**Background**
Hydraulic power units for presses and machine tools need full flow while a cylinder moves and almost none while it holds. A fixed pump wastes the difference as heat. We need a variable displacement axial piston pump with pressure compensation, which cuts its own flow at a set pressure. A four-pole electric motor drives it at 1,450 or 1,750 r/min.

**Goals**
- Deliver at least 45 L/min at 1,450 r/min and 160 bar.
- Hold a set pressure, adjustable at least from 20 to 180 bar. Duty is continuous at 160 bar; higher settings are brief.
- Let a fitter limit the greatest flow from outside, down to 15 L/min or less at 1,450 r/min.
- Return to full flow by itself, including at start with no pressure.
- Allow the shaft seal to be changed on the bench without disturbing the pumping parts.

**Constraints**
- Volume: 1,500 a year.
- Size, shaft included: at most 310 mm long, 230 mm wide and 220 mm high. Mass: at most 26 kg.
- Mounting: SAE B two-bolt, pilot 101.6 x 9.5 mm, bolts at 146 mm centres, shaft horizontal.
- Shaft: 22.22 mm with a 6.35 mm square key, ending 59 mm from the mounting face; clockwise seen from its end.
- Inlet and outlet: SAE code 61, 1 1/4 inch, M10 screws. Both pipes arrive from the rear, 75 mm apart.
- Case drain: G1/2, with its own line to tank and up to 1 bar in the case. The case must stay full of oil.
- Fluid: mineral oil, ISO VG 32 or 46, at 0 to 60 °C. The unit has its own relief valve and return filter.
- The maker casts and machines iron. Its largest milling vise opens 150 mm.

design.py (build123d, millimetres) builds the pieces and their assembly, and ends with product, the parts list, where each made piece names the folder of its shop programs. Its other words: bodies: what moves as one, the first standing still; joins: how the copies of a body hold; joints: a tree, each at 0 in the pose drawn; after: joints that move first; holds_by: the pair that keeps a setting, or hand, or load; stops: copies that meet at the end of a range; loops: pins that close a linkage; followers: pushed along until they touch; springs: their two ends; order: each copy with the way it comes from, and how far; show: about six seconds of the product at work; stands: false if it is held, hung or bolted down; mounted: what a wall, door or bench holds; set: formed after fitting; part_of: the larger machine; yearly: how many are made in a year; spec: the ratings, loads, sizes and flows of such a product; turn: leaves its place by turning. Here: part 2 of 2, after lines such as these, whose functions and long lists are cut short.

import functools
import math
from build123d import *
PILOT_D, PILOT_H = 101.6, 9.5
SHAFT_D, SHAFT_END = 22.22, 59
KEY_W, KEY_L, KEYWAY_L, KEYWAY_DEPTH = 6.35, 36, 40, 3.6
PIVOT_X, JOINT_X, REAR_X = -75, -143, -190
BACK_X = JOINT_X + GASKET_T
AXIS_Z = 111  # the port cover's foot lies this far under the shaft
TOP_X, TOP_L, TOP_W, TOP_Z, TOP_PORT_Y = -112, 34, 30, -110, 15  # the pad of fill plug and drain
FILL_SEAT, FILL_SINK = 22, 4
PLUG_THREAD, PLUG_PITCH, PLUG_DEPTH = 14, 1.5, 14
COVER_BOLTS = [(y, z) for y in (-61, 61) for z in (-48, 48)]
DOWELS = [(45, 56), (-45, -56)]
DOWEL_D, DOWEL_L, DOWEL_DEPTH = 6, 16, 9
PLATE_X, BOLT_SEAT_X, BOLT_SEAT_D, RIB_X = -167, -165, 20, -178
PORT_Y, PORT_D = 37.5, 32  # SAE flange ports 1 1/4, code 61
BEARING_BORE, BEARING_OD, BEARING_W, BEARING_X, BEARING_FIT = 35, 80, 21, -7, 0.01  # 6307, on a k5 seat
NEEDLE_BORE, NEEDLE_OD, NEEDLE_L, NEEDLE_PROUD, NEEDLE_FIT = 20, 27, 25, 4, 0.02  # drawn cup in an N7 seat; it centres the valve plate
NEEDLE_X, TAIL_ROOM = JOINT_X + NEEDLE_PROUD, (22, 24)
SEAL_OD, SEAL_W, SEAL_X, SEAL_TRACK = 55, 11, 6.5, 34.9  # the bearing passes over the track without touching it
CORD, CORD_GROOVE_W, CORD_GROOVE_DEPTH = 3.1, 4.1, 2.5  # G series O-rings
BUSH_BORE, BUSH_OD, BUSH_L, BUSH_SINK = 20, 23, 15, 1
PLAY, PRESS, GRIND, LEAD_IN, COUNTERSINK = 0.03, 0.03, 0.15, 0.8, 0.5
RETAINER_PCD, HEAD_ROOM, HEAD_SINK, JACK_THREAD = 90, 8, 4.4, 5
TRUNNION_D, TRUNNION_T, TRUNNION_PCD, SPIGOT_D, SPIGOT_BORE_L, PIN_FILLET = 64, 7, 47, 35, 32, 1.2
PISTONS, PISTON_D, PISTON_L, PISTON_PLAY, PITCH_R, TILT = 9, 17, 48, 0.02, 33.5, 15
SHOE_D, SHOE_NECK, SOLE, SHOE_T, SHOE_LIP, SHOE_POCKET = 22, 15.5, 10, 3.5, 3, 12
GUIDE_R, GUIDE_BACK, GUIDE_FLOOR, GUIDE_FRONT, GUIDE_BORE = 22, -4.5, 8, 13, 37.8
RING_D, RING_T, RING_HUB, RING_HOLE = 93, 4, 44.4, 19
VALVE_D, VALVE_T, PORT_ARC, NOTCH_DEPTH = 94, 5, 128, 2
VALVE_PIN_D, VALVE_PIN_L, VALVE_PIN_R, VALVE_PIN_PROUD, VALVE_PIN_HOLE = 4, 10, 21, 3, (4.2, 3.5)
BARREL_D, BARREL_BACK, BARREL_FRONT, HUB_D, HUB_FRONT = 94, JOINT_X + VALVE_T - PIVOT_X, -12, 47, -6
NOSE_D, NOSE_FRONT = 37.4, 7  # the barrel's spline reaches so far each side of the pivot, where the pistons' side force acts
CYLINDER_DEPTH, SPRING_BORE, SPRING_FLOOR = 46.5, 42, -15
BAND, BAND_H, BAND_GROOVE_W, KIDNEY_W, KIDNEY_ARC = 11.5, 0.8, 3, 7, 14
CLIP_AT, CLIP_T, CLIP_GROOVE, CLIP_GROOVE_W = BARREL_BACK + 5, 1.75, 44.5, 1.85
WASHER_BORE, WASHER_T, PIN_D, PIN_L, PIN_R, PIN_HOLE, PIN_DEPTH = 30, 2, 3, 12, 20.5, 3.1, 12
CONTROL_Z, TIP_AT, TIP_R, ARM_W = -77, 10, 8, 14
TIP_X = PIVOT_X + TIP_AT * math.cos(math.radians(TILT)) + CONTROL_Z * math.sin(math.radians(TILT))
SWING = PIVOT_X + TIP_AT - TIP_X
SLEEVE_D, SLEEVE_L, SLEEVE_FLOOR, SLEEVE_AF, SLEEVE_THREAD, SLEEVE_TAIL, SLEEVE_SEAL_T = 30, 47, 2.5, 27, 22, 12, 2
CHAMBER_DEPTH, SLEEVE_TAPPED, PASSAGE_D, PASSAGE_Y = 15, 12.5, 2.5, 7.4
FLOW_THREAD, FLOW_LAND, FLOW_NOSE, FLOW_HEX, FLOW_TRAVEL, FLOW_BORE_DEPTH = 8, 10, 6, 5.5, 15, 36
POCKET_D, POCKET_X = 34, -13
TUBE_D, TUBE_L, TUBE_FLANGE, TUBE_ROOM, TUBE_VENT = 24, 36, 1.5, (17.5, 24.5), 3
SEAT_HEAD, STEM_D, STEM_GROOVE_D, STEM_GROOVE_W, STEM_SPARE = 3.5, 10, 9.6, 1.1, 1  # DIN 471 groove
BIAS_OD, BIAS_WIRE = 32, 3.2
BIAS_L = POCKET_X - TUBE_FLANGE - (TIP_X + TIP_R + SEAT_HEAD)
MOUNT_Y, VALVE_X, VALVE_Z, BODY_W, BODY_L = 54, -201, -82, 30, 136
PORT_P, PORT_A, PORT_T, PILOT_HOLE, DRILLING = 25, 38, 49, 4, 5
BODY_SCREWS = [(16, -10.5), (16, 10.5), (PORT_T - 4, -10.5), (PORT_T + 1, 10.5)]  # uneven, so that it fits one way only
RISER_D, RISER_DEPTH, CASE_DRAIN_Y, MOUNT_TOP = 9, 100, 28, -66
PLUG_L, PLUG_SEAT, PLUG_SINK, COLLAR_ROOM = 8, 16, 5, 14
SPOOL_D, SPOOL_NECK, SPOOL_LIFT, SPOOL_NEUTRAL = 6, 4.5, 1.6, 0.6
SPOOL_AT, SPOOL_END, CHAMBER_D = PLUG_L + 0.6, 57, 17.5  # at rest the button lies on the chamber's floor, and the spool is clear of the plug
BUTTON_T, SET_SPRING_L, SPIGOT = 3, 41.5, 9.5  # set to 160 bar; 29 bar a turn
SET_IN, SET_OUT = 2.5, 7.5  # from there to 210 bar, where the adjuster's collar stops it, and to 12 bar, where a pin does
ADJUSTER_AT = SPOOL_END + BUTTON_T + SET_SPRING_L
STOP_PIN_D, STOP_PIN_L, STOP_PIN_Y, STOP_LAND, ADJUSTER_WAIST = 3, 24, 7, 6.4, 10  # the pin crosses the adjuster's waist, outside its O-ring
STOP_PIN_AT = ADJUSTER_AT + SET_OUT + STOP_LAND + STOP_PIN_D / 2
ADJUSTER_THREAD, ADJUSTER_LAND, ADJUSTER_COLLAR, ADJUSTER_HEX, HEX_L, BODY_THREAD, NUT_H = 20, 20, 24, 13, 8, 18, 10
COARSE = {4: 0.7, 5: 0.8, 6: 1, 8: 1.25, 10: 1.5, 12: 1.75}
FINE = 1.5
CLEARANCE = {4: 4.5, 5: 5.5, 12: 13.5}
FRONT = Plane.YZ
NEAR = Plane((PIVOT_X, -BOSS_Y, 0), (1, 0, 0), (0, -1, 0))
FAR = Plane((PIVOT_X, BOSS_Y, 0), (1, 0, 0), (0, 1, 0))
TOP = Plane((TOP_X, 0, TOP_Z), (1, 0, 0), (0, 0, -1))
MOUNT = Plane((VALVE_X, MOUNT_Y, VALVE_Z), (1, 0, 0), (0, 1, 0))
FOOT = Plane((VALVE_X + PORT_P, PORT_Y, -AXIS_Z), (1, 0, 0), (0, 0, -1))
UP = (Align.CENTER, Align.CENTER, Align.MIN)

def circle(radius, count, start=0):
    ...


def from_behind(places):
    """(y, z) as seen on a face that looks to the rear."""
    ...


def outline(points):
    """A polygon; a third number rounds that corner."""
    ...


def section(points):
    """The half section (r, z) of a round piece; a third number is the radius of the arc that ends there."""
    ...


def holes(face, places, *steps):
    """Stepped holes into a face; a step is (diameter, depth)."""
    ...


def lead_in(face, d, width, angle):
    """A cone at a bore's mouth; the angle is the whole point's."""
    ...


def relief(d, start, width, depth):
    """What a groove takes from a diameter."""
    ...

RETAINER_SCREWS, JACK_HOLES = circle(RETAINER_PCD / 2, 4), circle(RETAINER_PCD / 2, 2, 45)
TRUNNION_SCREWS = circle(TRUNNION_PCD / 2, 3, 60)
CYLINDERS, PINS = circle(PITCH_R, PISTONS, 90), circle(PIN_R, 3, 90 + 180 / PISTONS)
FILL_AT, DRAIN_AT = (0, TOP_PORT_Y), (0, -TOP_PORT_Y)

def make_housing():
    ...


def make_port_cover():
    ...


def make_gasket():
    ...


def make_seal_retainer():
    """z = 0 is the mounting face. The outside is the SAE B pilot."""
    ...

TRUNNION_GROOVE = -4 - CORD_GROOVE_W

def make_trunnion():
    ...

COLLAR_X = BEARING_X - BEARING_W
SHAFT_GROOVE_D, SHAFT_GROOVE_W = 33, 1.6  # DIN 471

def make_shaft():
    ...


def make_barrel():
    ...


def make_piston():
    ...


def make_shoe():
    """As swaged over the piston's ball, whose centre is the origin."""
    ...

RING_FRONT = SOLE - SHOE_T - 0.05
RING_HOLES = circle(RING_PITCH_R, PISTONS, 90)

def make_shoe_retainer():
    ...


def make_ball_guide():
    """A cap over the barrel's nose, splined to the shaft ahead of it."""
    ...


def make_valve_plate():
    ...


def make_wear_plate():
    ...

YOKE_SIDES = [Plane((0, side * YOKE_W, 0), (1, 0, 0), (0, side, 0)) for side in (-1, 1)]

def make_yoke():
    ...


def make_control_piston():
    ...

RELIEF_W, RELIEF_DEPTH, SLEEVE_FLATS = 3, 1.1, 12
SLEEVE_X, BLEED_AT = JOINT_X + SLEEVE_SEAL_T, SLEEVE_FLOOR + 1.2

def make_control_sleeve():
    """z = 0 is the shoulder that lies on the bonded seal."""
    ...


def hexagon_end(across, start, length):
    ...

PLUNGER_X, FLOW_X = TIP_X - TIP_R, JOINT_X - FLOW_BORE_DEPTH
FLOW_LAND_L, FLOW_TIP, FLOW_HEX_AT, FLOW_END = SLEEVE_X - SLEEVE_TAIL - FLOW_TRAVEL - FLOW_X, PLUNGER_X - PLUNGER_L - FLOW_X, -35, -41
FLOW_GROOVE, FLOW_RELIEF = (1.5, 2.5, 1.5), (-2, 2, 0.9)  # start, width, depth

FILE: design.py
FLOW_OUTLINE = [(FLOW_HEX / 2 + 0.5, FLOW_END), (FLOW_HEX / 2 + 0.5, FLOW_HEX_AT), (FLOW_THREAD / 2, FLOW_HEX_AT + 0.75), (FLOW_THREAD / 2, 0),
                (FLOW_LAND / 2 - PLAY, 0), (FLOW_LAND / 2 - PLAY, FLOW_LAND_L), (FLOW_NOSE / 2, FLOW_LAND_L), (FLOW_NOSE / 2, FLOW_TIP - 0.5), (FLOW_NOSE / 2 - 0.5, FLOW_TIP)]


def make_flow_screw():
    """z = 0 is the shoulder that stops it at full stroke."""
    with BuildPart() as screw:
        revolve(section([(0, FLOW_END), *FLOW_OUTLINE, (0, FLOW_TIP)]), Axis.Z)
        add(relief(FLOW_LAND, *FLOW_GROOVE), mode=Mode.SUBTRACT)
        add(relief(FLOW_THREAD, *FLOW_RELIEF), mode=Mode.SUBTRACT)
        add(hexagon_end(FLOW_HEX, FLOW_END, FLOW_HEX_AT - FLOW_END), mode=Mode.SUBTRACT)
    return screw.part


# Seat, bias spring and guide are clipped together, so the spring can't throw the yoke over while the cover is off.
# At no tilt the seat's shoulder meets the guide's mouth.
SEAT_X = TIP_X + TIP_R
SEAT_SHOULDER, STEM_GROOVE = POCKET_X - TUBE_L - SWING - SEAT_X, POCKET_X - TUBE_ROOM[1] + STEM_SPARE - SEAT_X
STEM_END, STEM_R = STEM_GROOVE + 2.5, STEM_D / 2 - PLAY
TUBE_OUTLINE = [(TUBE_D / 2 - 1, -TUBE_L), (TUBE_D / 2, 2 - TUBE_L), (TUBE_D / 2, -TUBE_FLANGE), (POCKET_D / 2 - 0.1, -TUBE_FLANGE), (POCKET_D / 2 - 0.1, 0)]
TUBE_VENT_AT = 3 - TUBE_ROOM[1]


def seat_outline(stock=0):
    return [(8, 0), (BIAS_OD / 2, 2.5), (BIAS_OD / 2, SEAT_HEAD), (TUBE_D / 2, SEAT_HEAD), (TUBE_D / 2, SEAT_SHOULDER),
            (STEM_R + stock, SEAT_SHOULDER), (STEM_R + stock, STEM_END - 0.5 - stock), (STEM_R - 0.5, STEM_END)]


def make_spring_seat():
    with BuildPart() as seat:
        revolve(section([(0, 0), *seat_outline(), (0, STEM_END)]), Axis.Z)
        add(relief(STEM_D, STEM_GROOVE, STEM_GROOVE_W, (STEM_D - STEM_GROOVE_D) / 2), mode=Mode.SUBTRACT)
    return seat.part


def make_spring_guide():
    with BuildPart() as guide:
        revolve(section([(0, -TUBE_L), *TUBE_OUTLINE, (0, 0)]), Axis.Z)
        holes(Plane.XY, [(0, 0)], TUBE_ROOM, (STEM_D, TUBE_L))
        holes(Plane.YZ.offset(TUBE_D / 2), [(0, TUBE_VENT_AT)], (TUBE_VENT, TUBE_D / 2))
    return guide.part


def tube(outer, inner, length):
    with BuildPart() as part:
        Cylinder(outer / 2, length, align=UP)
        Cylinder(inner / 2, length, align=UP, mode=Mode.SUBTRACT)
    return part.part


def coil(wire, outer, active_coils, free_length, fitted_length):
    return dict(wire=wire, outer=outer, active_coils=active_coils, free_length=free_length, fitted_length=round(fitted_length, 2))


REAR_WASHER_AT, FRONT_WASHER_AT = CLIP_AT + CLIP_T, GUIDE_BACK - PIN_L - WASHER_T
BIAS_SPRING = coil(BIAS_WIRE, BIAS_OD, 7.5, 86, BIAS_L)  # 160 to 280 N, which 9 bar on the control piston overcomes
BARREL_SPRING = coil(5, 41, 3.5, 48, FRONT_WASHER_AT - REAR_WASHER_AT - WASHER_T)  # 480 N holds the shoes down at 1800 r/min and 1 bar in the case
SET_SPRING = coil(3.2, 16.6, 8, SET_SPRING_L + SET_OUT, SET_SPRING_L)


def spring(sizes):
    return tube(sizes["outer"], sizes["outer"] - 2 * sizes["wire"], sizes["fitted_length"])


def make_bias_spring():
    return spring(BIAS_SPRING)


def make_barrel_spring():
    return spring(BARREL_SPRING)


def make_setting_spring():
    return spring(SET_SPRING)


# ---------------------------------------------------------------- compensator

BODY_REAR = Plane((0, 0, 0), (0, 1, 0), (-1, 0, 0))
BODY_FRONT = Plane.YZ.offset(BODY_L)
BODY_SEAT = Plane((0, -BODY_W / 2, 0), (1, 0, 0), (0, -1, 0))
BODY_PORTS = [(s, 0) for s in (PORT_P, PORT_A, PORT_T)]
RECESS_D, RECESS_DEPTH, CONTROL_PORT_DEPTH = 9, 1.15, (BODY_W + SPOOL_D) / 2 + 1
CORE_D, CORE_DEPTH = ADJUSTER_THREAD - FINE, BODY_THREAD + 2.5


def make_compensator_body():
    """The spool's axis is x; the face at -y lies on the port cover."""
    with BuildPart() as body:
        Box(BODY_L, BODY_W, BODY_W, align=(Align.MIN, Align.CENTER, Align.CENTER))
        holes(BODY_FRONT, [(0, 0)], (ADJUSTER_THREAD, BODY_THREAD), (CORE_D, CORE_DEPTH), (CHAMBER_D, BODY_L - SPOOL_END), (SPOOL_D, BODY_L))
        lead_in(BODY_FRONT.offset(-CORE_DEPTH), CHAMBER_D, (CORE_D - CHAMBER_D) / 2, 60)
        holes(BODY_REAR, [(0, 0)], (10, PLUG_L + 2), (RISER_D, COLLAR_ROOM))
        holes(BODY_SEAT, BODY_PORTS, (RECESS_D, RECESS_DEPTH), (PILOT_HOLE, BODY_W / 2))
        holes(BODY_SEAT, [(PORT_A, 0)], (PILOT_HOLE, CONTROL_PORT_DEPTH))  # on into the far wall, so that it doesn't press the spool aside
        holes(BODY_SEAT, from_behind(BODY_SCREWS), (CLEARANCE[5], BODY_W))
        holes(Plane.XY.offset(BODY_W / 2), [(STOP_PIN_AT, STOP_PIN_Y)], (STOP_PIN_D, BODY_W))  # right through, so that the pin can be driven out
    return body.part


SPOOL_HEAD, SPOOL_TIP, HEAD_END = 8, 4, COLLAR_ROOM - SPOOL_LIFT
LAND_AT = PORT_A - PILOT_HOLE / 2 - SPOOL_NEUTRAL  # lifted so far, the land just covers the control port
SPOOL_NECKS = [(PORT_P - PILOT_HOLE, LAND_AT), (LAND_AT + PILOT_HOLE, PORT_T + PILOT_HOLE / 2 + 1)]
BALANCE_GROOVE, HEAD_RELIEF = (LAND_AT + PILOT_HOLE / 2 - 0.3, 0.6, 0.3), (HEAD_END, 1.5, 0.4)  # start, width, depth
# (start, end, distance from the axis): the first flat feeds the spool's end and damps it, the last vents the spring's room
SPOOL_FLATS = [(HEAD_END + 1, PORT_P, 2.75), (PORT_T + 1, SPOOL_END, 2.3)]


def spool_outline(stock=0):
    r = (SPOOL_D - 0.015) / 2 + stock
    return [(SPOOL_HEAD / 2, SPOOL_AT), (SPOOL_HEAD / 2, HEAD_END), (r, HEAD_END), (r, SPOOL_END), (SPOOL_TIP / 2 - PLAY, SPOOL_END), (SPOOL_TIP / 2 - PLAY, SPOOL_END + BUTTON_T)]


def make_spool():
    with BuildPart() as spool:
        revolve(section([(0, SPOOL_AT), *spool_outline(), (0, SPOOL_END + BUTTON_T)]), Axis.Z)
        for groove in (HEAD_RELIEF, BALANCE_GROOVE, *[(start, end - start, (SPOOL_D - SPOOL_NECK) / 2) for start, end in SPOOL_NECKS]):
            add(relief(SPOOL_D, *groove), mode=Mode.SUBTRACT)
        for start, end, height in SPOOL_FLATS:
            with Locations((0, height + SPOOL_D / 2, start)):
                Box(SPOOL_D, SPOOL_D, end - start, align=UP, mode=Mode.SUBTRACT)
    return spool.part


BUTTON_OUTLINE = [(CHAMBER_D / 2 - 0.5, 0), (CHAMBER_D / 2 - 0.5, BUTTON_T), (SPIGOT / 2, BUTTON_T), (SPIGOT / 2, BUTTON_T + 3.5), (SPIGOT / 2 - 0.5, BUTTON_T + 4)]


def make_spring_button():
    with BuildPart() as button:
        revolve(section([(SPOOL_TIP / 2, 0), *BUTTON_OUTLINE, (SPOOL_TIP / 2, BUTTON_T + 4)]), Axis.Z)
    return button.part


ADJUSTER_GROOVE = (2, 2.7, 1.6)  # from the land's end, width, depth
COLLAR_AT, HEX_BLANK = BODY_L + NUT_H + SET_IN - ADJUSTER_AT, 16
HEX_AT, ADJUSTER_L = COLLAR_AT + 2, COLLAR_AT + 2 + HEX_L
ADJUSTER_OUTLINE = [(SPIGOT / 2 - 0.5, -4), (SPIGOT / 2, -3.5), (SPIGOT / 2, 0), (CHAMBER_D / 2 - 0.5, 0), (CHAMBER_D / 2 - PLAY, 0.8), (CHAMBER_D / 2 - PLAY, ADJUSTER_LAND),
                    (ADJUSTER_THREAD / 2, ADJUSTER_LAND + 1), (ADJUSTER_THREAD / 2, COLLAR_AT), (ADJUSTER_COLLAR / 2, COLLAR_AT), (ADJUSTER_COLLAR / 2, HEX_AT),
                    (HEX_BLANK / 2, HEX_AT), (HEX_BLANK / 2, ADJUSTER_L)]


def make_adjusting_screw():
    with BuildPart() as screw:
        revolve(section([(0, -4), *ADJUSTER_OUTLINE, (0, ADJUSTER_L)]), Axis.Z)
        add(relief(CHAMBER_D, *ADJUSTER_GROOVE), mode=Mode.SUBTRACT)
        add(relief(CHAMBER_D, STOP_LAND, ADJUSTER_LAND - STOP_LAND, (CHAMBER_D - ADJUSTER_WAIST) / 2), mode=Mode.SUBTRACT)  # the stop pin's room
        add(relief(ADJUSTER_THREAD, COLLAR_AT - RELIEF_W, RELIEF_W, RELIEF_DEPTH), mode=Mode.SUBTRACT)
        add(hexagon_end(ADJUSTER_HEX, HEX_AT, HEX_L), mode=Mode.SUBTRACT)
    return screw.part


# ---------------------------------------------------------------- bought parts

def socket(across, top, depth):
    extrude(Plane.XY.offset(top) * outline(circle(across / math.sqrt(3), 6)), depth, dir=(0, 0, -1), mode=Mode.SUBTRACT)


def cap_screw(d, length):
    head, key = {4: (7, 3), 5: (8.5, 4), 12: (18, 10)}[d]
    with BuildPart() as screw:
        revolve(section([(0, -length), (d / 2 - 0.5, -length), (d / 2, 0.5 - length), (d / 2, 0), (head / 2, 0), (head / 2, 0.9 * d), (head / 2 - 0.1 * d, d), (0, d)]), Axis.Z)
        socket(key, d, 0.55 * d)
    return screw.part


def collar_plug(d):
    collar, height, length, key, depth = {10: (14, 4, PLUG_L, 5, 5), 14: (19, 3, 12, 6, 7)}[d]
    with BuildPart() as plug:
        revolve(section([(0, -length), (d / 2 - 1, -length), (d / 2, 1 - length), (d / 2, 0), (collar / 2, 0), (collar / 2, height - 0.5), (collar / 2 - 0.5, height), (0, height)]), Axis.Z)
        socket(key, height, depth)
    return plug.part


def nut(d, across, height):
    with BuildPart() as part:
        revolve(section([(d / 2, 0), (across / 2, 0), (0.6 * across, 0.06 * across), (0.6 * across, height - 0.06 * across), (across / 2, height), (d / 2, height)]), Axis.Z)
        extrude(outline(circle(across / math.sqrt(3), 6)), height, mode=Mode.INTERSECT)
    return part.part


def dowel(d, length):
    with BuildPart() as pin:
        Cylinder(d / 2, length, align=UP)
        chamfer(pin.edges().filter_by(GeomType.CIRCLE), 0.3)
    return pin.part


def o_ring(bore, cord):
    return Torus((bore + cord) / 2, cord / 2)


def lip_seal():
    r, h, w = SEAL_TRACK / 2, (SEAL_OD - SEAL_TRACK) / 2, SEAL_W
    ring = [(0.93, 0), (1, 0.1), (1, 0.9), (0.93, 1), (0.76, 1), (0.72, 0.95), (0.72, 0.28)]
    lip = [(0.3, 0.28), (0.25, 0.42), (0.3, 0.56), (0.3, 0.76), (0.36, 0.8), (0.36, 0.88), (0.3, 0.95), (0.23, 0.95), (0, 0.72), (0.205, 0.28), (0.22, 0)]
    with BuildPart() as seal:
        revolve(section([(r + a * h, b * w) for a, b in ring] + [(r + a * w, b * w) for a, b in lip]), Axis.Z)
    return seal.part


def needle_cup():
    r, bore = NEEDLE_OD / 2, NEEDLE_BORE / 2 + 0.4
    with BuildPart() as cup:
        revolve(section([(bore, 0), (r - 0.8, 0), (r, 0.8, -0.8), (r, NEEDLE_L - 0.8), (r - 0.8, NEEDLE_L, -0.8), (bore, NEEDLE_L),
                         (bore, NEEDLE_L - 1), (r - 1, NEEDLE_L - 1), (r - 1, 1), (bore, 1)]), Axis.Z)
    return cup.part


def circlip(outer, inner, offset, thickness, gap):
    with BuildPart() as ring:
        with BuildSketch():
            with Locations((0, max(offset, 0))):
                Circle(outer / 2)
            with Locations((0, min(offset, 0))):
                Circle(inner / 2, mode=Mode.SUBTRACT)
            Rectangle(gap, outer, align=(Align.CENTER, Align.MAX), mode=Mode.SUBTRACT)
        extrude(amount=thickness)
    return ring.part


# ---------------------------------------------------------------- assembly, at full stroke

PUMP = Pos(0, 0, AXIS_Z)
TILTED = PUMP * Pos(PIVOT_X, 0, 0) * Rot(0, TILT, 0)
SPOOL_Y = MOUNT_Y + BODY_W / 2
BALLS = [(PIVOT_X + z * math.tan(math.radians(TILT)), y, z) for y, z in CYLINDERS]


def forward(x, y=0, z=0):
    """A place whose own z points to the shaft's end."""
    return PUMP * Plane((x, y, z), (0, 1, 0), (1, 0, 0)).location


def rearward(x, y=0, z=0):
    return forward(x, y, z) * Rot(180, 0, 0)


def on(face, place=(0, 0), height=0):
    return PUMP * face.location * Pos(*place, height)


def point(x, y=0, z=0):
    return [x, y, z + AXIS_Z]


if __name__ == "__main__":
    piston, shoe, trunnion = make_piston(), make_shoe(), make_trunnion()
    bush, washer = tube(BUSH_OD, BUSH_BORE, BUSH_L), tube(SPRING_BORE - 0.2, WASHER_BORE, WASHER_T)
    m4, m5, m5_long, m12, plug = cap_screw(4, 16), cap_screw(5, 16), cap_screw(5, 40), cap_screw(12, 40), collar_plug(10)
    cover_dowel, pin, trunnion_ring, port_ring = dowel(DOWEL_D, DOWEL_L), dowel(PIN_D, PIN_L), o_ring(29.4, CORD), o_ring(6, 1.5)
    assembly = Compound(children=[
        PUMP * make_housing(),  # Housing-1
        PUMP * make_port_cover(),  # Port cover-1
        forward(JOINT_X) * make_gasket(),  # Gasket-1
        *[rearward(BOLT_SEAT_X, y, z) * m12 for y, z in COVER_BOLTS],  # Cover screw
        *[forward(BACK_X - DOWEL_L / 2 - 0.5, y, z) * cover_dowel for y, z in DOWELS],  # Cover dowel
        forward(0) * make_seal_retainer(),  # Seal retainer-1
        *[forward(PILOT_H - HEAD_SINK, y, z) * m4 for y, z in RETAINER_SCREWS],  # Retainer screw
        forward(-CORD_GROOVE_W / 2) * o_ring(74.4, CORD),  # Retainer O-ring-1
        rearward(SEAL_X) * lip_seal(),  # Shaft seal-1
        *[on(face) * trunnion for face in (NEAR, FAR)],  # Trunnion
        *[on(face, height=TRUNNION_GROOVE + CORD_GROOVE_W / 2) * trunnion_ring for face in (NEAR, FAR)],  # Trunnion O-ring
        *[on(face, place, TRUNNION_T) * m5 for face in (NEAR, FAR) for place in TRUNNION_SCREWS],  # Trunnion screw
        on(TOP, FILL_AT, -FILL_SINK) * tube(18, PLUG_THREAD + 0.2, 1.5),  # Plug ring-1
        on(TOP, FILL_AT, 1.5 - FILL_SINK) * collar_plug(PLUG_THREAD),  # Fill plug-1
        forward(0) * make_shaft(),  # Shaft-1
        PUMP * Pos(SHAFT_END - KEY_L / 2, 0, KEYWAY_DEPTH - SHAFT_D / 2 - KEY_W / 2) * Box(KEY_L, KEY_W, KEY_W),  # Key-1
        forward(COLLAR_X) * tube(49.4, BEARING_BORE, BEARING_W),  # Bearing inner ring-1
        forward(COLLAR_X) * tube(BEARING_OD, 50, BEARING_W),  # Bearing outer ring-1
        forward(BEARING_X) * circlip(39.2, SHAFT_GROOVE_D, 0.8, 1.5, 5),  # Shaft circlip-1
        rearward(NEEDLE_X) * needle_cup(),  # Needle cup-1
        rearward(NEEDLE_X - 1.1) * tube(NEEDLE_OD - 2.04, NEEDLE_BORE + 0.04, NEEDLE_L - 2.2),  # Needles-1
        forward(JOINT_X + VALVE_T) * make_valve_plate(),  # Valve plate-1
        forward(JOINT_X + VALVE_PIN_PROUD - VALVE_PIN_L, 0, VALVE_PIN_R) * dowel(VALVE_PIN_D, VALVE_PIN_L),  # Valve plate dowel-1
        forward(PIVOT_X) * make_barrel(),  # Barrel-1
        forward(PIVOT_X + CLIP_AT) * circlip(CLIP_GROOVE, 37.9, -0.8, CLIP_T, 7),  # Barrel circlip-1
        *[forward(PIVOT_X + at) * washer for at in (REAR_WASHER_AT, FRONT_WASHER_AT)],  # Spring washer
        forward(PIVOT_X + REAR_WASHER_AT + WASHER_T) * make_barrel_spring(),  # Barrel spring-1
        *[forward(PIVOT_X + GUIDE_BACK - PIN_L, y, z) * pin for y, z in PINS],  # Hold-down pin
        forward(PIVOT_X) * make_ball_guide(),  # Ball guide-1
        TILTED * FRONT.location * make_shoe_retainer(),  # Shoe retainer-1
        *[forward(*ball) * piston for ball in BALLS],  # Piston
        *[PUMP * Pos(ball) * Rot(0, TILT, 0) * FRONT.location * shoe for ball in BALLS],  # Shoe
        TILTED * make_yoke(),  # Yoke-1
        TILTED * FRONT.offset(SOLE).location * make_wear_plate(),  # Wear plate-1
        *[TILTED * face.offset(-BUSH_SINK - BUSH_L).location * bush for face in YOKE_SIDES],  # Yoke bush
        forward(JOINT_X, 0, CONTROL_Z) * tube(SLEEVE_D, 22.7, SLEEVE_SEAL_T),  # Sleeve seal-1
        forward(SLEEVE_X, 0, CONTROL_Z) * make_control_sleeve(),  # Control sleeve-1
        forward(PLUNGER_X, 0, CONTROL_Z) * make_control_piston(),  # Control piston-1
        forward(FLOW_X, 0, CONTROL_Z) * make_flow_screw(),  # Flow screw-1
        forward(FLOW_X + FLOW_GROOVE[0] + FLOW_GROOVE[1] / 2, 0, CONTROL_Z) * o_ring(6.8, 1.9),  # Flow screw O-ring-1
        rearward(REAR_X, 0, CONTROL_Z) * nut(FLOW_THREAD, 13, 6.8),  # Flow lock nut-1
        forward(SEAT_X, 0, CONTROL_Z) * make_spring_seat(),  # Spring seat-1
        forward(SEAT_X + STEM_GROOVE, 0, CONTROL_Z) * circlip(12.4, STEM_GROOVE_D, 0.4, 1, 2),  # Seat circlip-1
        forward(SEAT_X + SEAT_HEAD, 0, CONTROL_Z) * make_bias_spring(),  # Bias spring-1
        forward(POCKET_X, 0, CONTROL_Z) * make_spring_guide(),  # Spring guide-1
        PUMP * Pos(VALVE_X, SPOOL_Y, VALVE_Z) * make_compensator_body(),  # Compensator body-1
        *[on(MOUNT, place, RECESS_DEPTH / 2) * port_ring for place in BODY_PORTS],  # Port O-ring
        *[on(MOUNT, place, BODY_W) * m5_long for place in BODY_SCREWS],  # Compensator screw
        *[place * plug for place in (on(FOOT, height=-PLUG_SINK), rearward(VALVE_X, SPOOL_Y, VALVE_Z))],  # Pressure plug
        forward(VALVE_X, SPOOL_Y, VALVE_Z) * make_spool(),  # Spool-1
        forward(VALVE_X + SPOOL_END, SPOOL_Y, VALVE_Z) * make_spring_button(),  # Spring button-1
        forward(VALVE_X + SPOOL_END + BUTTON_T, SPOOL_Y, VALVE_Z) * make_setting_spring(),  # Setting spring-1
        forward(VALVE_X + ADJUSTER_AT, SPOOL_Y, VALVE_Z) * make_adjusting_screw(),  # Adjusting screw-1
        forward(VALVE_X + ADJUSTER_AT + ADJUSTER_GROOVE[0] + ADJUSTER_GROOVE[1] / 2, SPOOL_Y, VALVE_Z) * o_ring(14, 2),  # Adjuster O-ring-1
        forward(VALVE_X + BODY_L, SPOOL_Y, VALVE_Z) * nut(ADJUSTER_THREAD, 30, NUT_H),  # Adjuster lock nut-1
        PUMP * Pos(VALVE_X + STOP_PIN_AT, SPOOL_Y + STOP_PIN_Y, VALVE_Z - STOP_PIN_L / 2) * dowel(STOP_PIN_D, STOP_PIN_L),  # Stop pin-1
    ])


def made(folder, material, finish):
    return {"folder": folder, "material": material, "finish": finish}


def unit(name, material, finish, **more):
    return {"bought": name, "material": material, "finish": finish, **more}


def thread(male, d, pitch, start, end):
    return [{"male": male, "d": d, "pitch": pitch, "from": [0, 0, start], "to": [0, 0, end]}]


def copies(name, count):
    return [f"{name}-{k + 1}" for k in range(count)]


def put(names, way, travel):
    return {"put": [names] if isinstance(names, str) else names, "from": list(way), "travel": travel}


def along_shaft(name, kind, moves, at, **more):
    return {"name": name, "type": kind, "on": "frame", "moves": moves, "at": at, "axis": [1, 0, 0], **more}


PAINT, IRON, CASE_STEEL = "#8a9997 paint", "cast iron GJL-300", "case-hardening steel 16MnCr5"
NITRIDING, FREE_STEEL, GROUND = "nitriding steel 31CrMoV9", "free-cutting steel 11SMnPb30", "ground steel"
AHEAD, BEHIND, LEFT, RIGHT, BELOW = (1, 0, 0), (-1, 0, 0), (0, -1, 0), (0, 1, 0), (0, 0, -1)
NORMAL = [math.cos(math.radians(TILT)), 0, -math.sin(math.radians(TILT))]
UNDER_YOKE = [-v for v in NORMAL]
PIVOT, STROKE = point(PIVOT_X), 2 * PITCH_R * math.tan(math.radians(TILT))
RADIALS = [list((Vector(ball) - Vector(PIVOT_X, 0, 0)).normalized()) for ball in BALLS]
NUMBERS, CYLINDER_FLOOR = range(1, PISTONS + 1), PIVOT_X + BARREL_FRONT - CYLINDER_DEPTH + 2
FLOW_TURNS, SET_TURNS, HUB_GAP = 360 * FLOW_TRAVEL / COARSE[FLOW_THREAD], [-360 * SET_IN / FINE, 360 * SET_OUT / FINE], GUIDE_FLOOR - NOSE_FRONT
FLOW_TILT = TILT + math.degrees(math.asin((TIP_X + FLOW_TRAVEL - PIVOT_X) / math.hypot(TIP_AT, CONTROL_Z)) + math.atan(TIP_AT / CONTROL_Z))
PEAK_BAR = 210


def through_retainer(k):
    """A piston leaves its hole by way of that hole's middle."""
    y, z = RING_HOLES[k - 1]
    middle = (TILTED * Pos(RING_FRONT - RING_T / 2, y, z)).position - Vector(point(*BALLS[k - 1]))
    return {"put": [f"@piston {k}"], "path": [[8, middle.Y, middle.Z], [60, 0, 0]]}


product = {
    "name": "Variable displacement axial piston pump",
    "yearly": 1500,
    "part_of": "hydraulic power unit",
    "stands": False,
    "mounted": ["Housing-1"],
    "pieces": {
        "Housing": made("housing", IRON, PAINT),
        "Port cover": {**made("port_cover", IRON, PAINT), "threads": [
            {"male": False, "d": SLEEVE_THREAD, "pitch": FINE, "from": [JOINT_X, 0, CONTROL_Z], "to": [JOINT_X - SLEEVE_TAPPED, 0, CONTROL_Z]},
            {"male": False, "d": FLOW_THREAD, "pitch": COARSE[FLOW_THREAD], "from": [REAR_X, 0, CONTROL_Z], "to": [FLOW_X, 0, CONTROL_Z]}]},
        "Gasket": made("gasket", "card", "dark grey"),  # oil-proof gasket paper
        "Seal retainer": made("seal_retainer", "steel C45", "bright steel"),
        "Trunnion": made("trunnion", "steel C45", PAINT),
        "Shaft": made("shaft", CASE_STEEL, "bright steel"),
        "Barrel": made("barrel", "ductile iron GJS-600", "cast iron"),
        "Piston": made("piston", CASE_STEEL, GROUND),
        "Shoe": {**made("shoe", "bronze CuAl10", "bronze"), "set": True},
        "Shoe retainer": made("shoe_retainer", "alloy steel 42CrMo4", GROUND),
        "Ball guide": made("ball_guide", CASE_STEEL, GROUND),
        "Valve plate": made("valve_plate", "bronze CuAl10", "bronze"),
        "Wear plate": made("wear_plate", NITRIDING, GROUND),
        "Yoke": made("yoke", "ductile iron GJS-600", "cast iron"),
        "Control piston": made("control_piston", CASE_STEEL, GROUND),
        "Control sleeve": {**made("control_sleeve", "steel C45", "bright steel"), "threads": thread(True, SLEEVE_THREAD, FINE, -RELIEF_W, -SLEEVE_TAIL)},
        "Flow screw": {**made("flow_screw", FREE_STEEL, "blackened steel"), "threads": thread(True, FLOW_THREAD, COARSE[FLOW_THREAD], FLOW_RELIEF[0], FLOW_HEX_AT)},
        "Spring seat": made("spring_seat", CASE_STEEL, "bright steel"),
        "Spring guide": made("spring_guide", FREE_STEEL, "bright steel"),
        "Compensator body": {**made("compensator_body", IRON, PAINT),
                             "threads": [{"male": False, "d": ADJUSTER_THREAD, "pitch": FINE, "from": [BODY_L, 0, 0], "to": [BODY_L - BODY_THREAD, 0, 0]}]},
        "Spool": made("spool", CASE_STEEL, GROUND),
        "Spring button": made("spring_button", FREE_STEEL, "bright steel"),
        "Adjusting screw": {**made("adjusting_screw", FREE_STEEL, "blackened steel"), "threads": thread(True, ADJUSTER_THREAD, FINE, ADJUSTER_LAND, COLLAR_AT - RELIEF_W)},
        "Bias spring": made("bias_spring", "spring steel", "spring steel"),
        "Barrel spring": made("barrel_spring", "spring steel", "spring steel"),
        "Setting spring": made("setting_spring", "spring steel", "spring steel"),
        "Cover screw": {"bought": "ISO4762 M12x40", "finish": PAINT},
        "Trunnion screw": {"bought": "ISO4762 M5x16", "finish": PAINT},
        "Retainer screw": {"bought": "ISO4762 M4x16", "finish": "blackened steel"},
        "Compensator screw": {"bought": "ISO4762 M5x40", "finish": PAINT},
        "Flow lock nut": {"bought": "ISO4032 M8"},
        "Adjuster lock nut": {"bought": "ISO4035 M20x1.5"},  # with a fine thread it is sold as ISO 8675
        "Cover dowel": {"bought": "ISO2338 6x16"},
        "Valve plate dowel": {"bought": "ISO2338 4x10"},
        "Hold-down pin": unit("hardened dowel pin 3 m6 x 12, steel, ISO 8734", "hardened steel, 60 HRC", GROUND),
        "Stop pin": unit("hardened dowel pin 3 m6 x 24, steel, ISO 8734", "hardened steel, 60 HRC", GROUND),
        "Key": unit("square parallel key 6.35 x 6.35 x 36 (1/4 inch), steel C45", "steel C45", "grey steel"),
        "Bearing inner ring": {"bought": "BEARING 6307"},
        "Bearing outer ring": {"bought": "BEARING 6307"},
        "Needle cup": unit("heavy needle bearing TA2025, 20 x 27 x 25", "case-hardened sheet steel", "bright steel", grams=20),
        "Needles": unit("heavy needle bearing TA2025, 20 x 27 x 25", "bearing steel 100Cr6 needles in a steel cage", "bright steel", grams=17),
        "Yoke bush": unit("wrapped composite bush 20 x 23 x 15", "mild steel strip with sintered bronze and PTFE lining", "tin-plated steel", grams=11.4),
        "Shaft circlip": unit("shaft circlip DIN 471 35 x 1.5, groove 33 x 1.6", "spring steel", "blackened spring steel", flexible=True),
        "Seat circlip": unit("shaft circlip DIN 471 10 x 1, groove 9.6 x 1.1", "spring steel", "blackened spring steel", flexible=True),
        "Barrel circlip": unit("bore circlip DIN 472 42 x 1.75, groove 44.5 x 1.85", "spring steel", "blackened spring steel", flexible=True),
        "Spring washer": unit("shim ring DIN 988 30 x 42 x 2", "spring steel", "bright steel"),
        "Shaft seal": unit("pressure shaft seal 35 x 55 x 11, type TCN, nbr, 10 bar", "rubber NBR", "black rubber", grams=30),
        "Retainer O-ring": {"bought": "ORING 74.4x3.1", "material": "rubber NBR"},
        "Trunnion O-ring": {"bought": "ORING 29.4x3.1", "material": "rubber NBR"},
        "Adjuster O-ring": {"bought": "ORING 14x2", "material": "rubber NBR"},
        "Port O-ring": {"bought": "ORING 6x1.5", "material": "rubber NBR"},
        "Flow screw O-ring": {"bought": "ORING 6.8x1.9", "material": "rubber NBR, 90 Shore A"},  # it seals the full pressure across a gap
        "Sleeve seal": unit("bonded seal M22, 22.7 x 30 x 2, steel with a nitrile lip, 400 bar", "steel", "zinc steel"),
        "Plug ring": unit("flat sealing ring DIN 7603 14 x 18 x 1.5, copper, for M14", "copper, annealed", "copper"),
        "Fill plug": unit("screw plug DIN908 M14x1.5, steel, hexagon socket 6", "mild steel S235", "zinc steel", threads=thread(True, PLUG_THREAD, PLUG_PITCH, 0, -12)),
        "Pressure plug": unit("screw plug M10x1 with captive nitrile seal, ISO 9974-4, hexagon socket 5, 400 bar", "alloy steel", "zinc steel", threads=thread(True, 10, 1, 0, -PLUG_L)),
    },
    "bodies": {
        "frame": ["Housing-1"],
        # The ball guide, its pins and their washer also slide a little along the shaft as the shoes wear
        "rotor": ["Shaft-1", "Key-1", "Bearing inner ring-1", "Shaft circlip-1", "Ball guide-1", "Spring washer-2", *copies("Hold-down pin", 3)],
        "barrel": ["Barrel-1", "Barrel circlip-1", "Barrel spring-1", "Spring washer-1"],
        "yoke": ["Yoke-1", "Wear plate-1", *copies("Yoke bush", 2)],
        "retainer": ["Shoe retainer-1"],
        **{f"piston {k}": [f"Piston-{k}"] for k in NUMBERS},
        **{f"shoe {k}": [f"Shoe-{k}"] for k in NUMBERS},
        "control piston": ["Control piston-1"],
        "spring seat": ["Spring seat-1", "Seat circlip-1", "Bias spring-1"],
        "flow nut": ["Flow lock nut-1"],
        "adjuster nut": ["Adjuster lock nut-1"],
        "flow screw": ["Flow screw-1", "Flow screw O-ring-1"],
        "spool": ["Spool-1", "Spring button-1"],
        "adjuster": ["Adjusting screw-1", "Adjuster O-ring-1"],
    },
    "joins": [
        ["Bearing inner ring-1", "Shaft-1", "press"], ["Key-1", "Shaft-1", "press"], ["Needle cup-1", "Port cover-1", "press"],
        ["Shaft seal-1", "Seal retainer-1", "press"], ["Valve plate dowel-1", "Port cover-1", "press"], ["Wear plate-1", "Yoke-1", "press"],
        ["Stop pin-1", "Compensator body-1", "press"],
        *[[name, "Housing-1", "press"] for name in copies("Cover dowel", 2)], *[[name, "Yoke-1", "press"] for name in copies("Yoke bush", 2)],
    ],
    "joints": [
        {"name": "drive", "type": "hinge", "on": "frame", "moves": "rotor", "at": point(0), "axis": [-1, 0, 0], "after": {"tilt": 0}},
        along_shaft("barrel lift", "slide", "barrel", PIVOT, on="rotor", range=[0, HUB_GAP]),  # it floats on the spline
        # 0 is full stroke. The yoke stands where the bias spring and the oil behind the control piston balance
        {"name": "tilt", "type": "hinge", "on": "frame", "moves": "yoke", "at": PIVOT, "axis": [0, -1, 0], "range": [0, TILT], "holds_by": "load"},
        along_shaft("control", "slide", "control piston", point(PLUNGER_X, 0, CONTROL_Z), range=[0, SWING], holds_by="load"),
        along_shaft("bias", "slide", "spring seat", point(TIP_X, 0, CONTROL_Z), range=[0, SWING]),
        {"name": "retainer", "type": "hinge", "on": "yoke", "moves": "retainer", "at": PIVOT, "axis": UNDER_YOKE},
        *[{"name": f"stroke {k}", "type": "slide", "on": "barrel", "moves": f"piston {k}", "at": point(*ball), "axis": [1, 0, 0],
           "range": [PIVOT_X - ball[0] - STROKE / 2, PIVOT_X - ball[0] + STROKE / 2]} for k, ball in zip(NUMBERS, BALLS)],
        {"name": "float 1", "type": "slide", "on": "retainer", "moves": "shoe 1", "at": point(*BALLS[0]), "axis": RADIALS[0], "range": [-1.3, 0.1]},
        *[{"name": f"float {k}", "type": "turn-slide", "on": "retainer", "moves": f"shoe {k}", "at": PIVOT, "axis": RADIALS[k - 1], "about": NORMAL,
           "range": {"slide": [-1.3, 1.3], "turn": [-3, 3]}} for k in NUMBERS[1:]],
        along_shaft("flow setting", "screw", "flow screw", point(FLOW_X, 0, CONTROL_Z), pitch=COARSE[FLOW_THREAD], range=[0, FLOW_TURNS],
                    after={"tilt": FLOW_TILT, "flow lock": -FLOW_TURNS}, holds_by=["Flow lock nut-1", "Port cover-1"]),
        along_shaft("flow lock", "screw", "flow nut", point(REAR_X, 0, CONTROL_Z), on="flow screw", pitch=COARSE[FLOW_THREAD], range=[-FLOW_TURNS, 0]),
        along_shaft("spool", "slide", "spool", point(VALVE_X, SPOOL_Y, VALVE_Z), range=[0, SPOOL_LIFT], holds_by="load"),
        along_shaft("pressure setting", "screw", "adjuster", point(VALVE_X + BODY_L, SPOOL_Y, VALVE_Z), pitch=FINE, range=SET_TURNS,
                    after={"pressure lock": -SET_TURNS[0]}, holds_by=["Adjuster lock nut-1", "Compensator body-1"]),
        # The nut is also run down after the screw is backed out
        along_shaft("pressure lock", "screw", "adjuster nut", point(VALVE_X + BODY_L, SPOOL_Y, VALVE_Z), on="adjuster", pitch=FINE, range=[0, -SET_TURNS[0]]),
    ],
    "loops": [{"between": [f"piston {k}", f"shoe {k}"], "type": "ball", "at": point(*ball), "axis": [1, 0, 0]} for k, ball in zip(NUMBERS, BALLS)],
    # Oil, not a spring, keeps the control piston on the yoke, and it is the piston that drives
    "followers": [{"joint": "control", "between": ["Control piston-1", "Yoke-1"], "toward": 1},
                  {"joint": "bias", "between": ["Spring seat-1", "Yoke-1"], "toward": -1}],
    "stops": [{"joint": "barrel lift", "at": 0, "between": ["Barrel-1", "Valve plate-1"]},
              {"joint": "barrel lift", "at": HUB_GAP, "between": ["Barrel-1", "Ball guide-1"]},
              {"joint": "control", "at": 0, "between": ["Control piston-1", "Flow screw-1"]},
              {"joint": "bias", "at": SWING, "between": ["Spring seat-1", "Spring guide-1"]},
              {"joint": "flow setting", "at": 0, "between": ["Flow screw-1", "Port cover-1"]},
              {"joint": "flow setting", "at": FLOW_TURNS, "between": ["Flow screw-1", "Control sleeve-1"]},
              {"joint": "pressure lock", "at": -SET_TURNS[0], "between": ["Adjuster lock nut-1", "Adjusting screw-1"]},
              {"joint": "pressure setting", "at": SET_TURNS[0], "between": ["Adjuster lock nut-1", "Compensator body-1"]},
              {"joint": "pressure setting", "at": SET_TURNS[1], "between": ["Adjusting screw-1", "Stop pin-1"]},
              {"joint": "spool", "at": 0, "between": ["Spring button-1", "Compensator body-1"]},
              {"joint": "spool", "at": SPOOL_LIFT, "between": ["Spool-1", "Compensator body-1"]}],
    "springs": [{"copy": "Bias spring-1", "from": ["spring seat", point(SEAT_X + SEAT_HEAD, 0, CONTROL_Z)], "to": ["frame", point(POCKET_X - TUBE_FLANGE, 0, CONTROL_Z)]},
                {"copy": "Barrel spring-1", "from": ["barrel", point(PIVOT_X + REAR_WASHER_AT + WASHER_T)], "to": ["rotor", point(PIVOT_X + FRONT_WASHER_AT)]},
                {"copy": "Setting spring-1", "from": ["spool", point(VALVE_X + SPOOL_END + BUTTON_T, SPOOL_Y, VALVE_Z)], "to": ["adjuster", point(VALVE_X + ADJUSTER_AT, SPOOL_Y, VALVE_Z)]}],
    "order": [
        put("Housing-1", BELOW, 0),
        {"group": "bias", "steps": [put("Spring guide-1", AHEAD, 0), put("Bias spring-1", BEHIND, 40), put("Spring seat-1", BEHIND, 45), put("Seat circlip-1", AHEAD, 30)]},
        put("@bias", BEHIND, 140),
        {"group": "yoke", "steps": [put("Yoke-1", BEHIND, 0), put("Yoke bush-1", LEFT, 20), put("Yoke bush-2", RIGHT, 20), put("Wear plate-1", UNDER_YOKE, 40)]},
        put("@yoke", BEHIND, 120),
        *[step for k, way in ((1, LEFT), (2, RIGHT)) for step in (
            {"group": f"trunnion {k}", "steps": [put(f"Trunnion-{k}", way, 0), put(f"Trunnion O-ring-{k}", [-v for v in way], 45)]},
            put(f"@trunnion {k}", way, 50), put(copies("Trunnion screw", 6)[3 * k - 3:3 * k], way, 20))],
        {"group": "shaft", "steps": [put("Shaft-1", AHEAD, 0), put(["Bearing inner ring-1", "Bearing outer ring-1"], AHEAD, 90), put("Shaft circlip-1", AHEAD, 70)]},
        put("@shaft", AHEAD, 180),
        {"group": "retainer", "steps": [put("Seal retainer-1", AHEAD, 0), put("Shaft seal-1", BEHIND, 15), put("Retainer O-ring-1", BEHIND, 10)]},
        put("@retainer", AHEAD, 70), put(copies("Retainer screw", 4), AHEAD, 25),
        {"group": "barrel", "steps": [
            put("Barrel-1", AHEAD, 0), put("Spring washer-2", BEHIND, 50), put("Barrel spring-1", BEHIND, 50), put("Spring washer-1", BEHIND, 15), put("Barrel circlip-1", BEHIND, 10),
            put(copies("Hold-down pin", 3), AHEAD, 25), put("Ball guide-1", AHEAD, 20),
            {"group": "pistons", "steps": [put("Shoe retainer-1", AHEAD, 0),
                                           *[step for k in NUMBERS for step in ({"group": f"piston {k}", "steps": [put(f"Piston-{k}", AHEAD, 0), put(f"Shoe-{k}", NORMAL, 15)]},
                                                                                through_retainer(k))]]},
            put("@pistons", AHEAD, 70)]},
        put("@barrel", BEHIND, 120),
        put(copies("Cover dowel", 2), BEHIND, 15), put("Gasket-1", BEHIND, 35),
        {"group": "cover", "steps": [
            put("Port cover-1", AHEAD, 0), put(["Needle cup-1", "Needles-1"], AHEAD, 30), put("Valve plate dowel-1", AHEAD, 20), put("Valve plate-1", AHEAD, 15),
            put("Pressure plug-1", BELOW, 20),
            {"group": "flow screw", "steps": [put("Flow screw-1", AHEAD, 0), put("Flow screw O-ring-1", BEHIND, 50)]},
            put("@flow screw", AHEAD, 85), put("Flow lock nut-1", BEHIND, 35),
            put("Sleeve seal-1", AHEAD, 15), put("Control sleeve-1", AHEAD, 25), put("Control piston-1", AHEAD, 50)]},
        put("@cover", BEHIND, 80), put(copies("Cover screw", 4), BEHIND, 45),
        {"group": "compensator", "steps": [
            put("Compensator body-1", AHEAD, 0), put("Spool-1", BEHIND, 65), put("Pressure plug-2", BEHIND, 15),
            put("Spring button-1", AHEAD, 85), put("Setting spring-1", AHEAD, 80),
            {"group": "adjuster", "steps": [put("Adjusting screw-1", AHEAD, 0), put("Adjuster lock nut-1", BEHIND, 55), put("Adjuster O-ring-1", BEHIND, 15)]},
            put("@adjuster", AHEAD, 45), put("Stop pin-1", BELOW, 30), put(copies("Port O-ring", 3), LEFT, 5)]},
        put("@compensator", RIGHT, 50), put(copies("Compensator screw", 4), RIGHT, 45),
        put("Plug ring-1", BELOW, 10), put("Fill plug-1", BELOW, 20), put("Key-1", BELOW, 10),
    ],
    "show": [{"move": {"drive": 720, "tilt": 0}, "seconds": 2.5, "steady": True},
             {"move": {"drive": 1080, "spool": SPOOL_LIFT, "tilt": 7}, "seconds": 1.5, "steady": True},
             {"move": {"drive": 1440, "spool": 0, "tilt": 0}, "seconds": 1.5, "steady": True}],
    "spec": {
        "size": [279, 208, 200], "grams": 23100,
        "mates": [["Housing-1", "SAE B pump", point(0), list(BEHIND)], ["Port cover-1", "flange port 1 1/4", point(REAR_X, -PORT_Y), list(BEHIND)],
                  ["Port cover-1", "flange port 1 1/4", point(REAR_X, PORT_Y), list(BEHIND)], ["Housing-1", "G1/2 port", point(TOP_X, TOP_PORT_Y, TOP_Z), list(BELOW)]],
        # Rated 160 bar; the loads are those of the highest setting. The wear plate's is the sum of five shoes, given at one place
        "loads": [{"joint": "drive", "newton_metres": 123}, {"on": "Wear plate-1", "newtons": 24700, "way": NORMAL, "at": point(PIVOT_X + SOLE, 20)},
                  *[{"in": name, "bar": PEAK_BAR} for name in ("Barrel-1", "Port cover-1", "Compensator body-1", "Control sleeve-1")], {"in": "Housing-1", "bar": 1}],
        "flows": [{"of": "mineral oil", "bar": 1, "in": point(REAR_X + 2, -PORT_Y), "out": point(CYLINDER_FLOOR, *CYLINDERS[2]), "bore": KIDNEY_W},
                  {"of": "mineral oil", "bar": PEAK_BAR, "in": point(CYLINDER_FLOOR, *CYLINDERS[-2]), "out": point(REAR_X + 2, PORT_Y), "bore": KIDNEY_W},
                  {"of": "mineral oil", "bar": PEAK_BAR, "in": point(REAR_X + 2, PORT_Y), "out": point(JOINT_X - CHAMBER_DEPTH + 2, -8, CONTROL_Z),
                   "open": {"spool": SPOOL_LIFT}, "shut": {"spool": 0}}],
        "work": [{"drive": "tilt", "by": "fluid", "out": "control", "travel": SWING}],  # the piston drives the tilt
    },
}
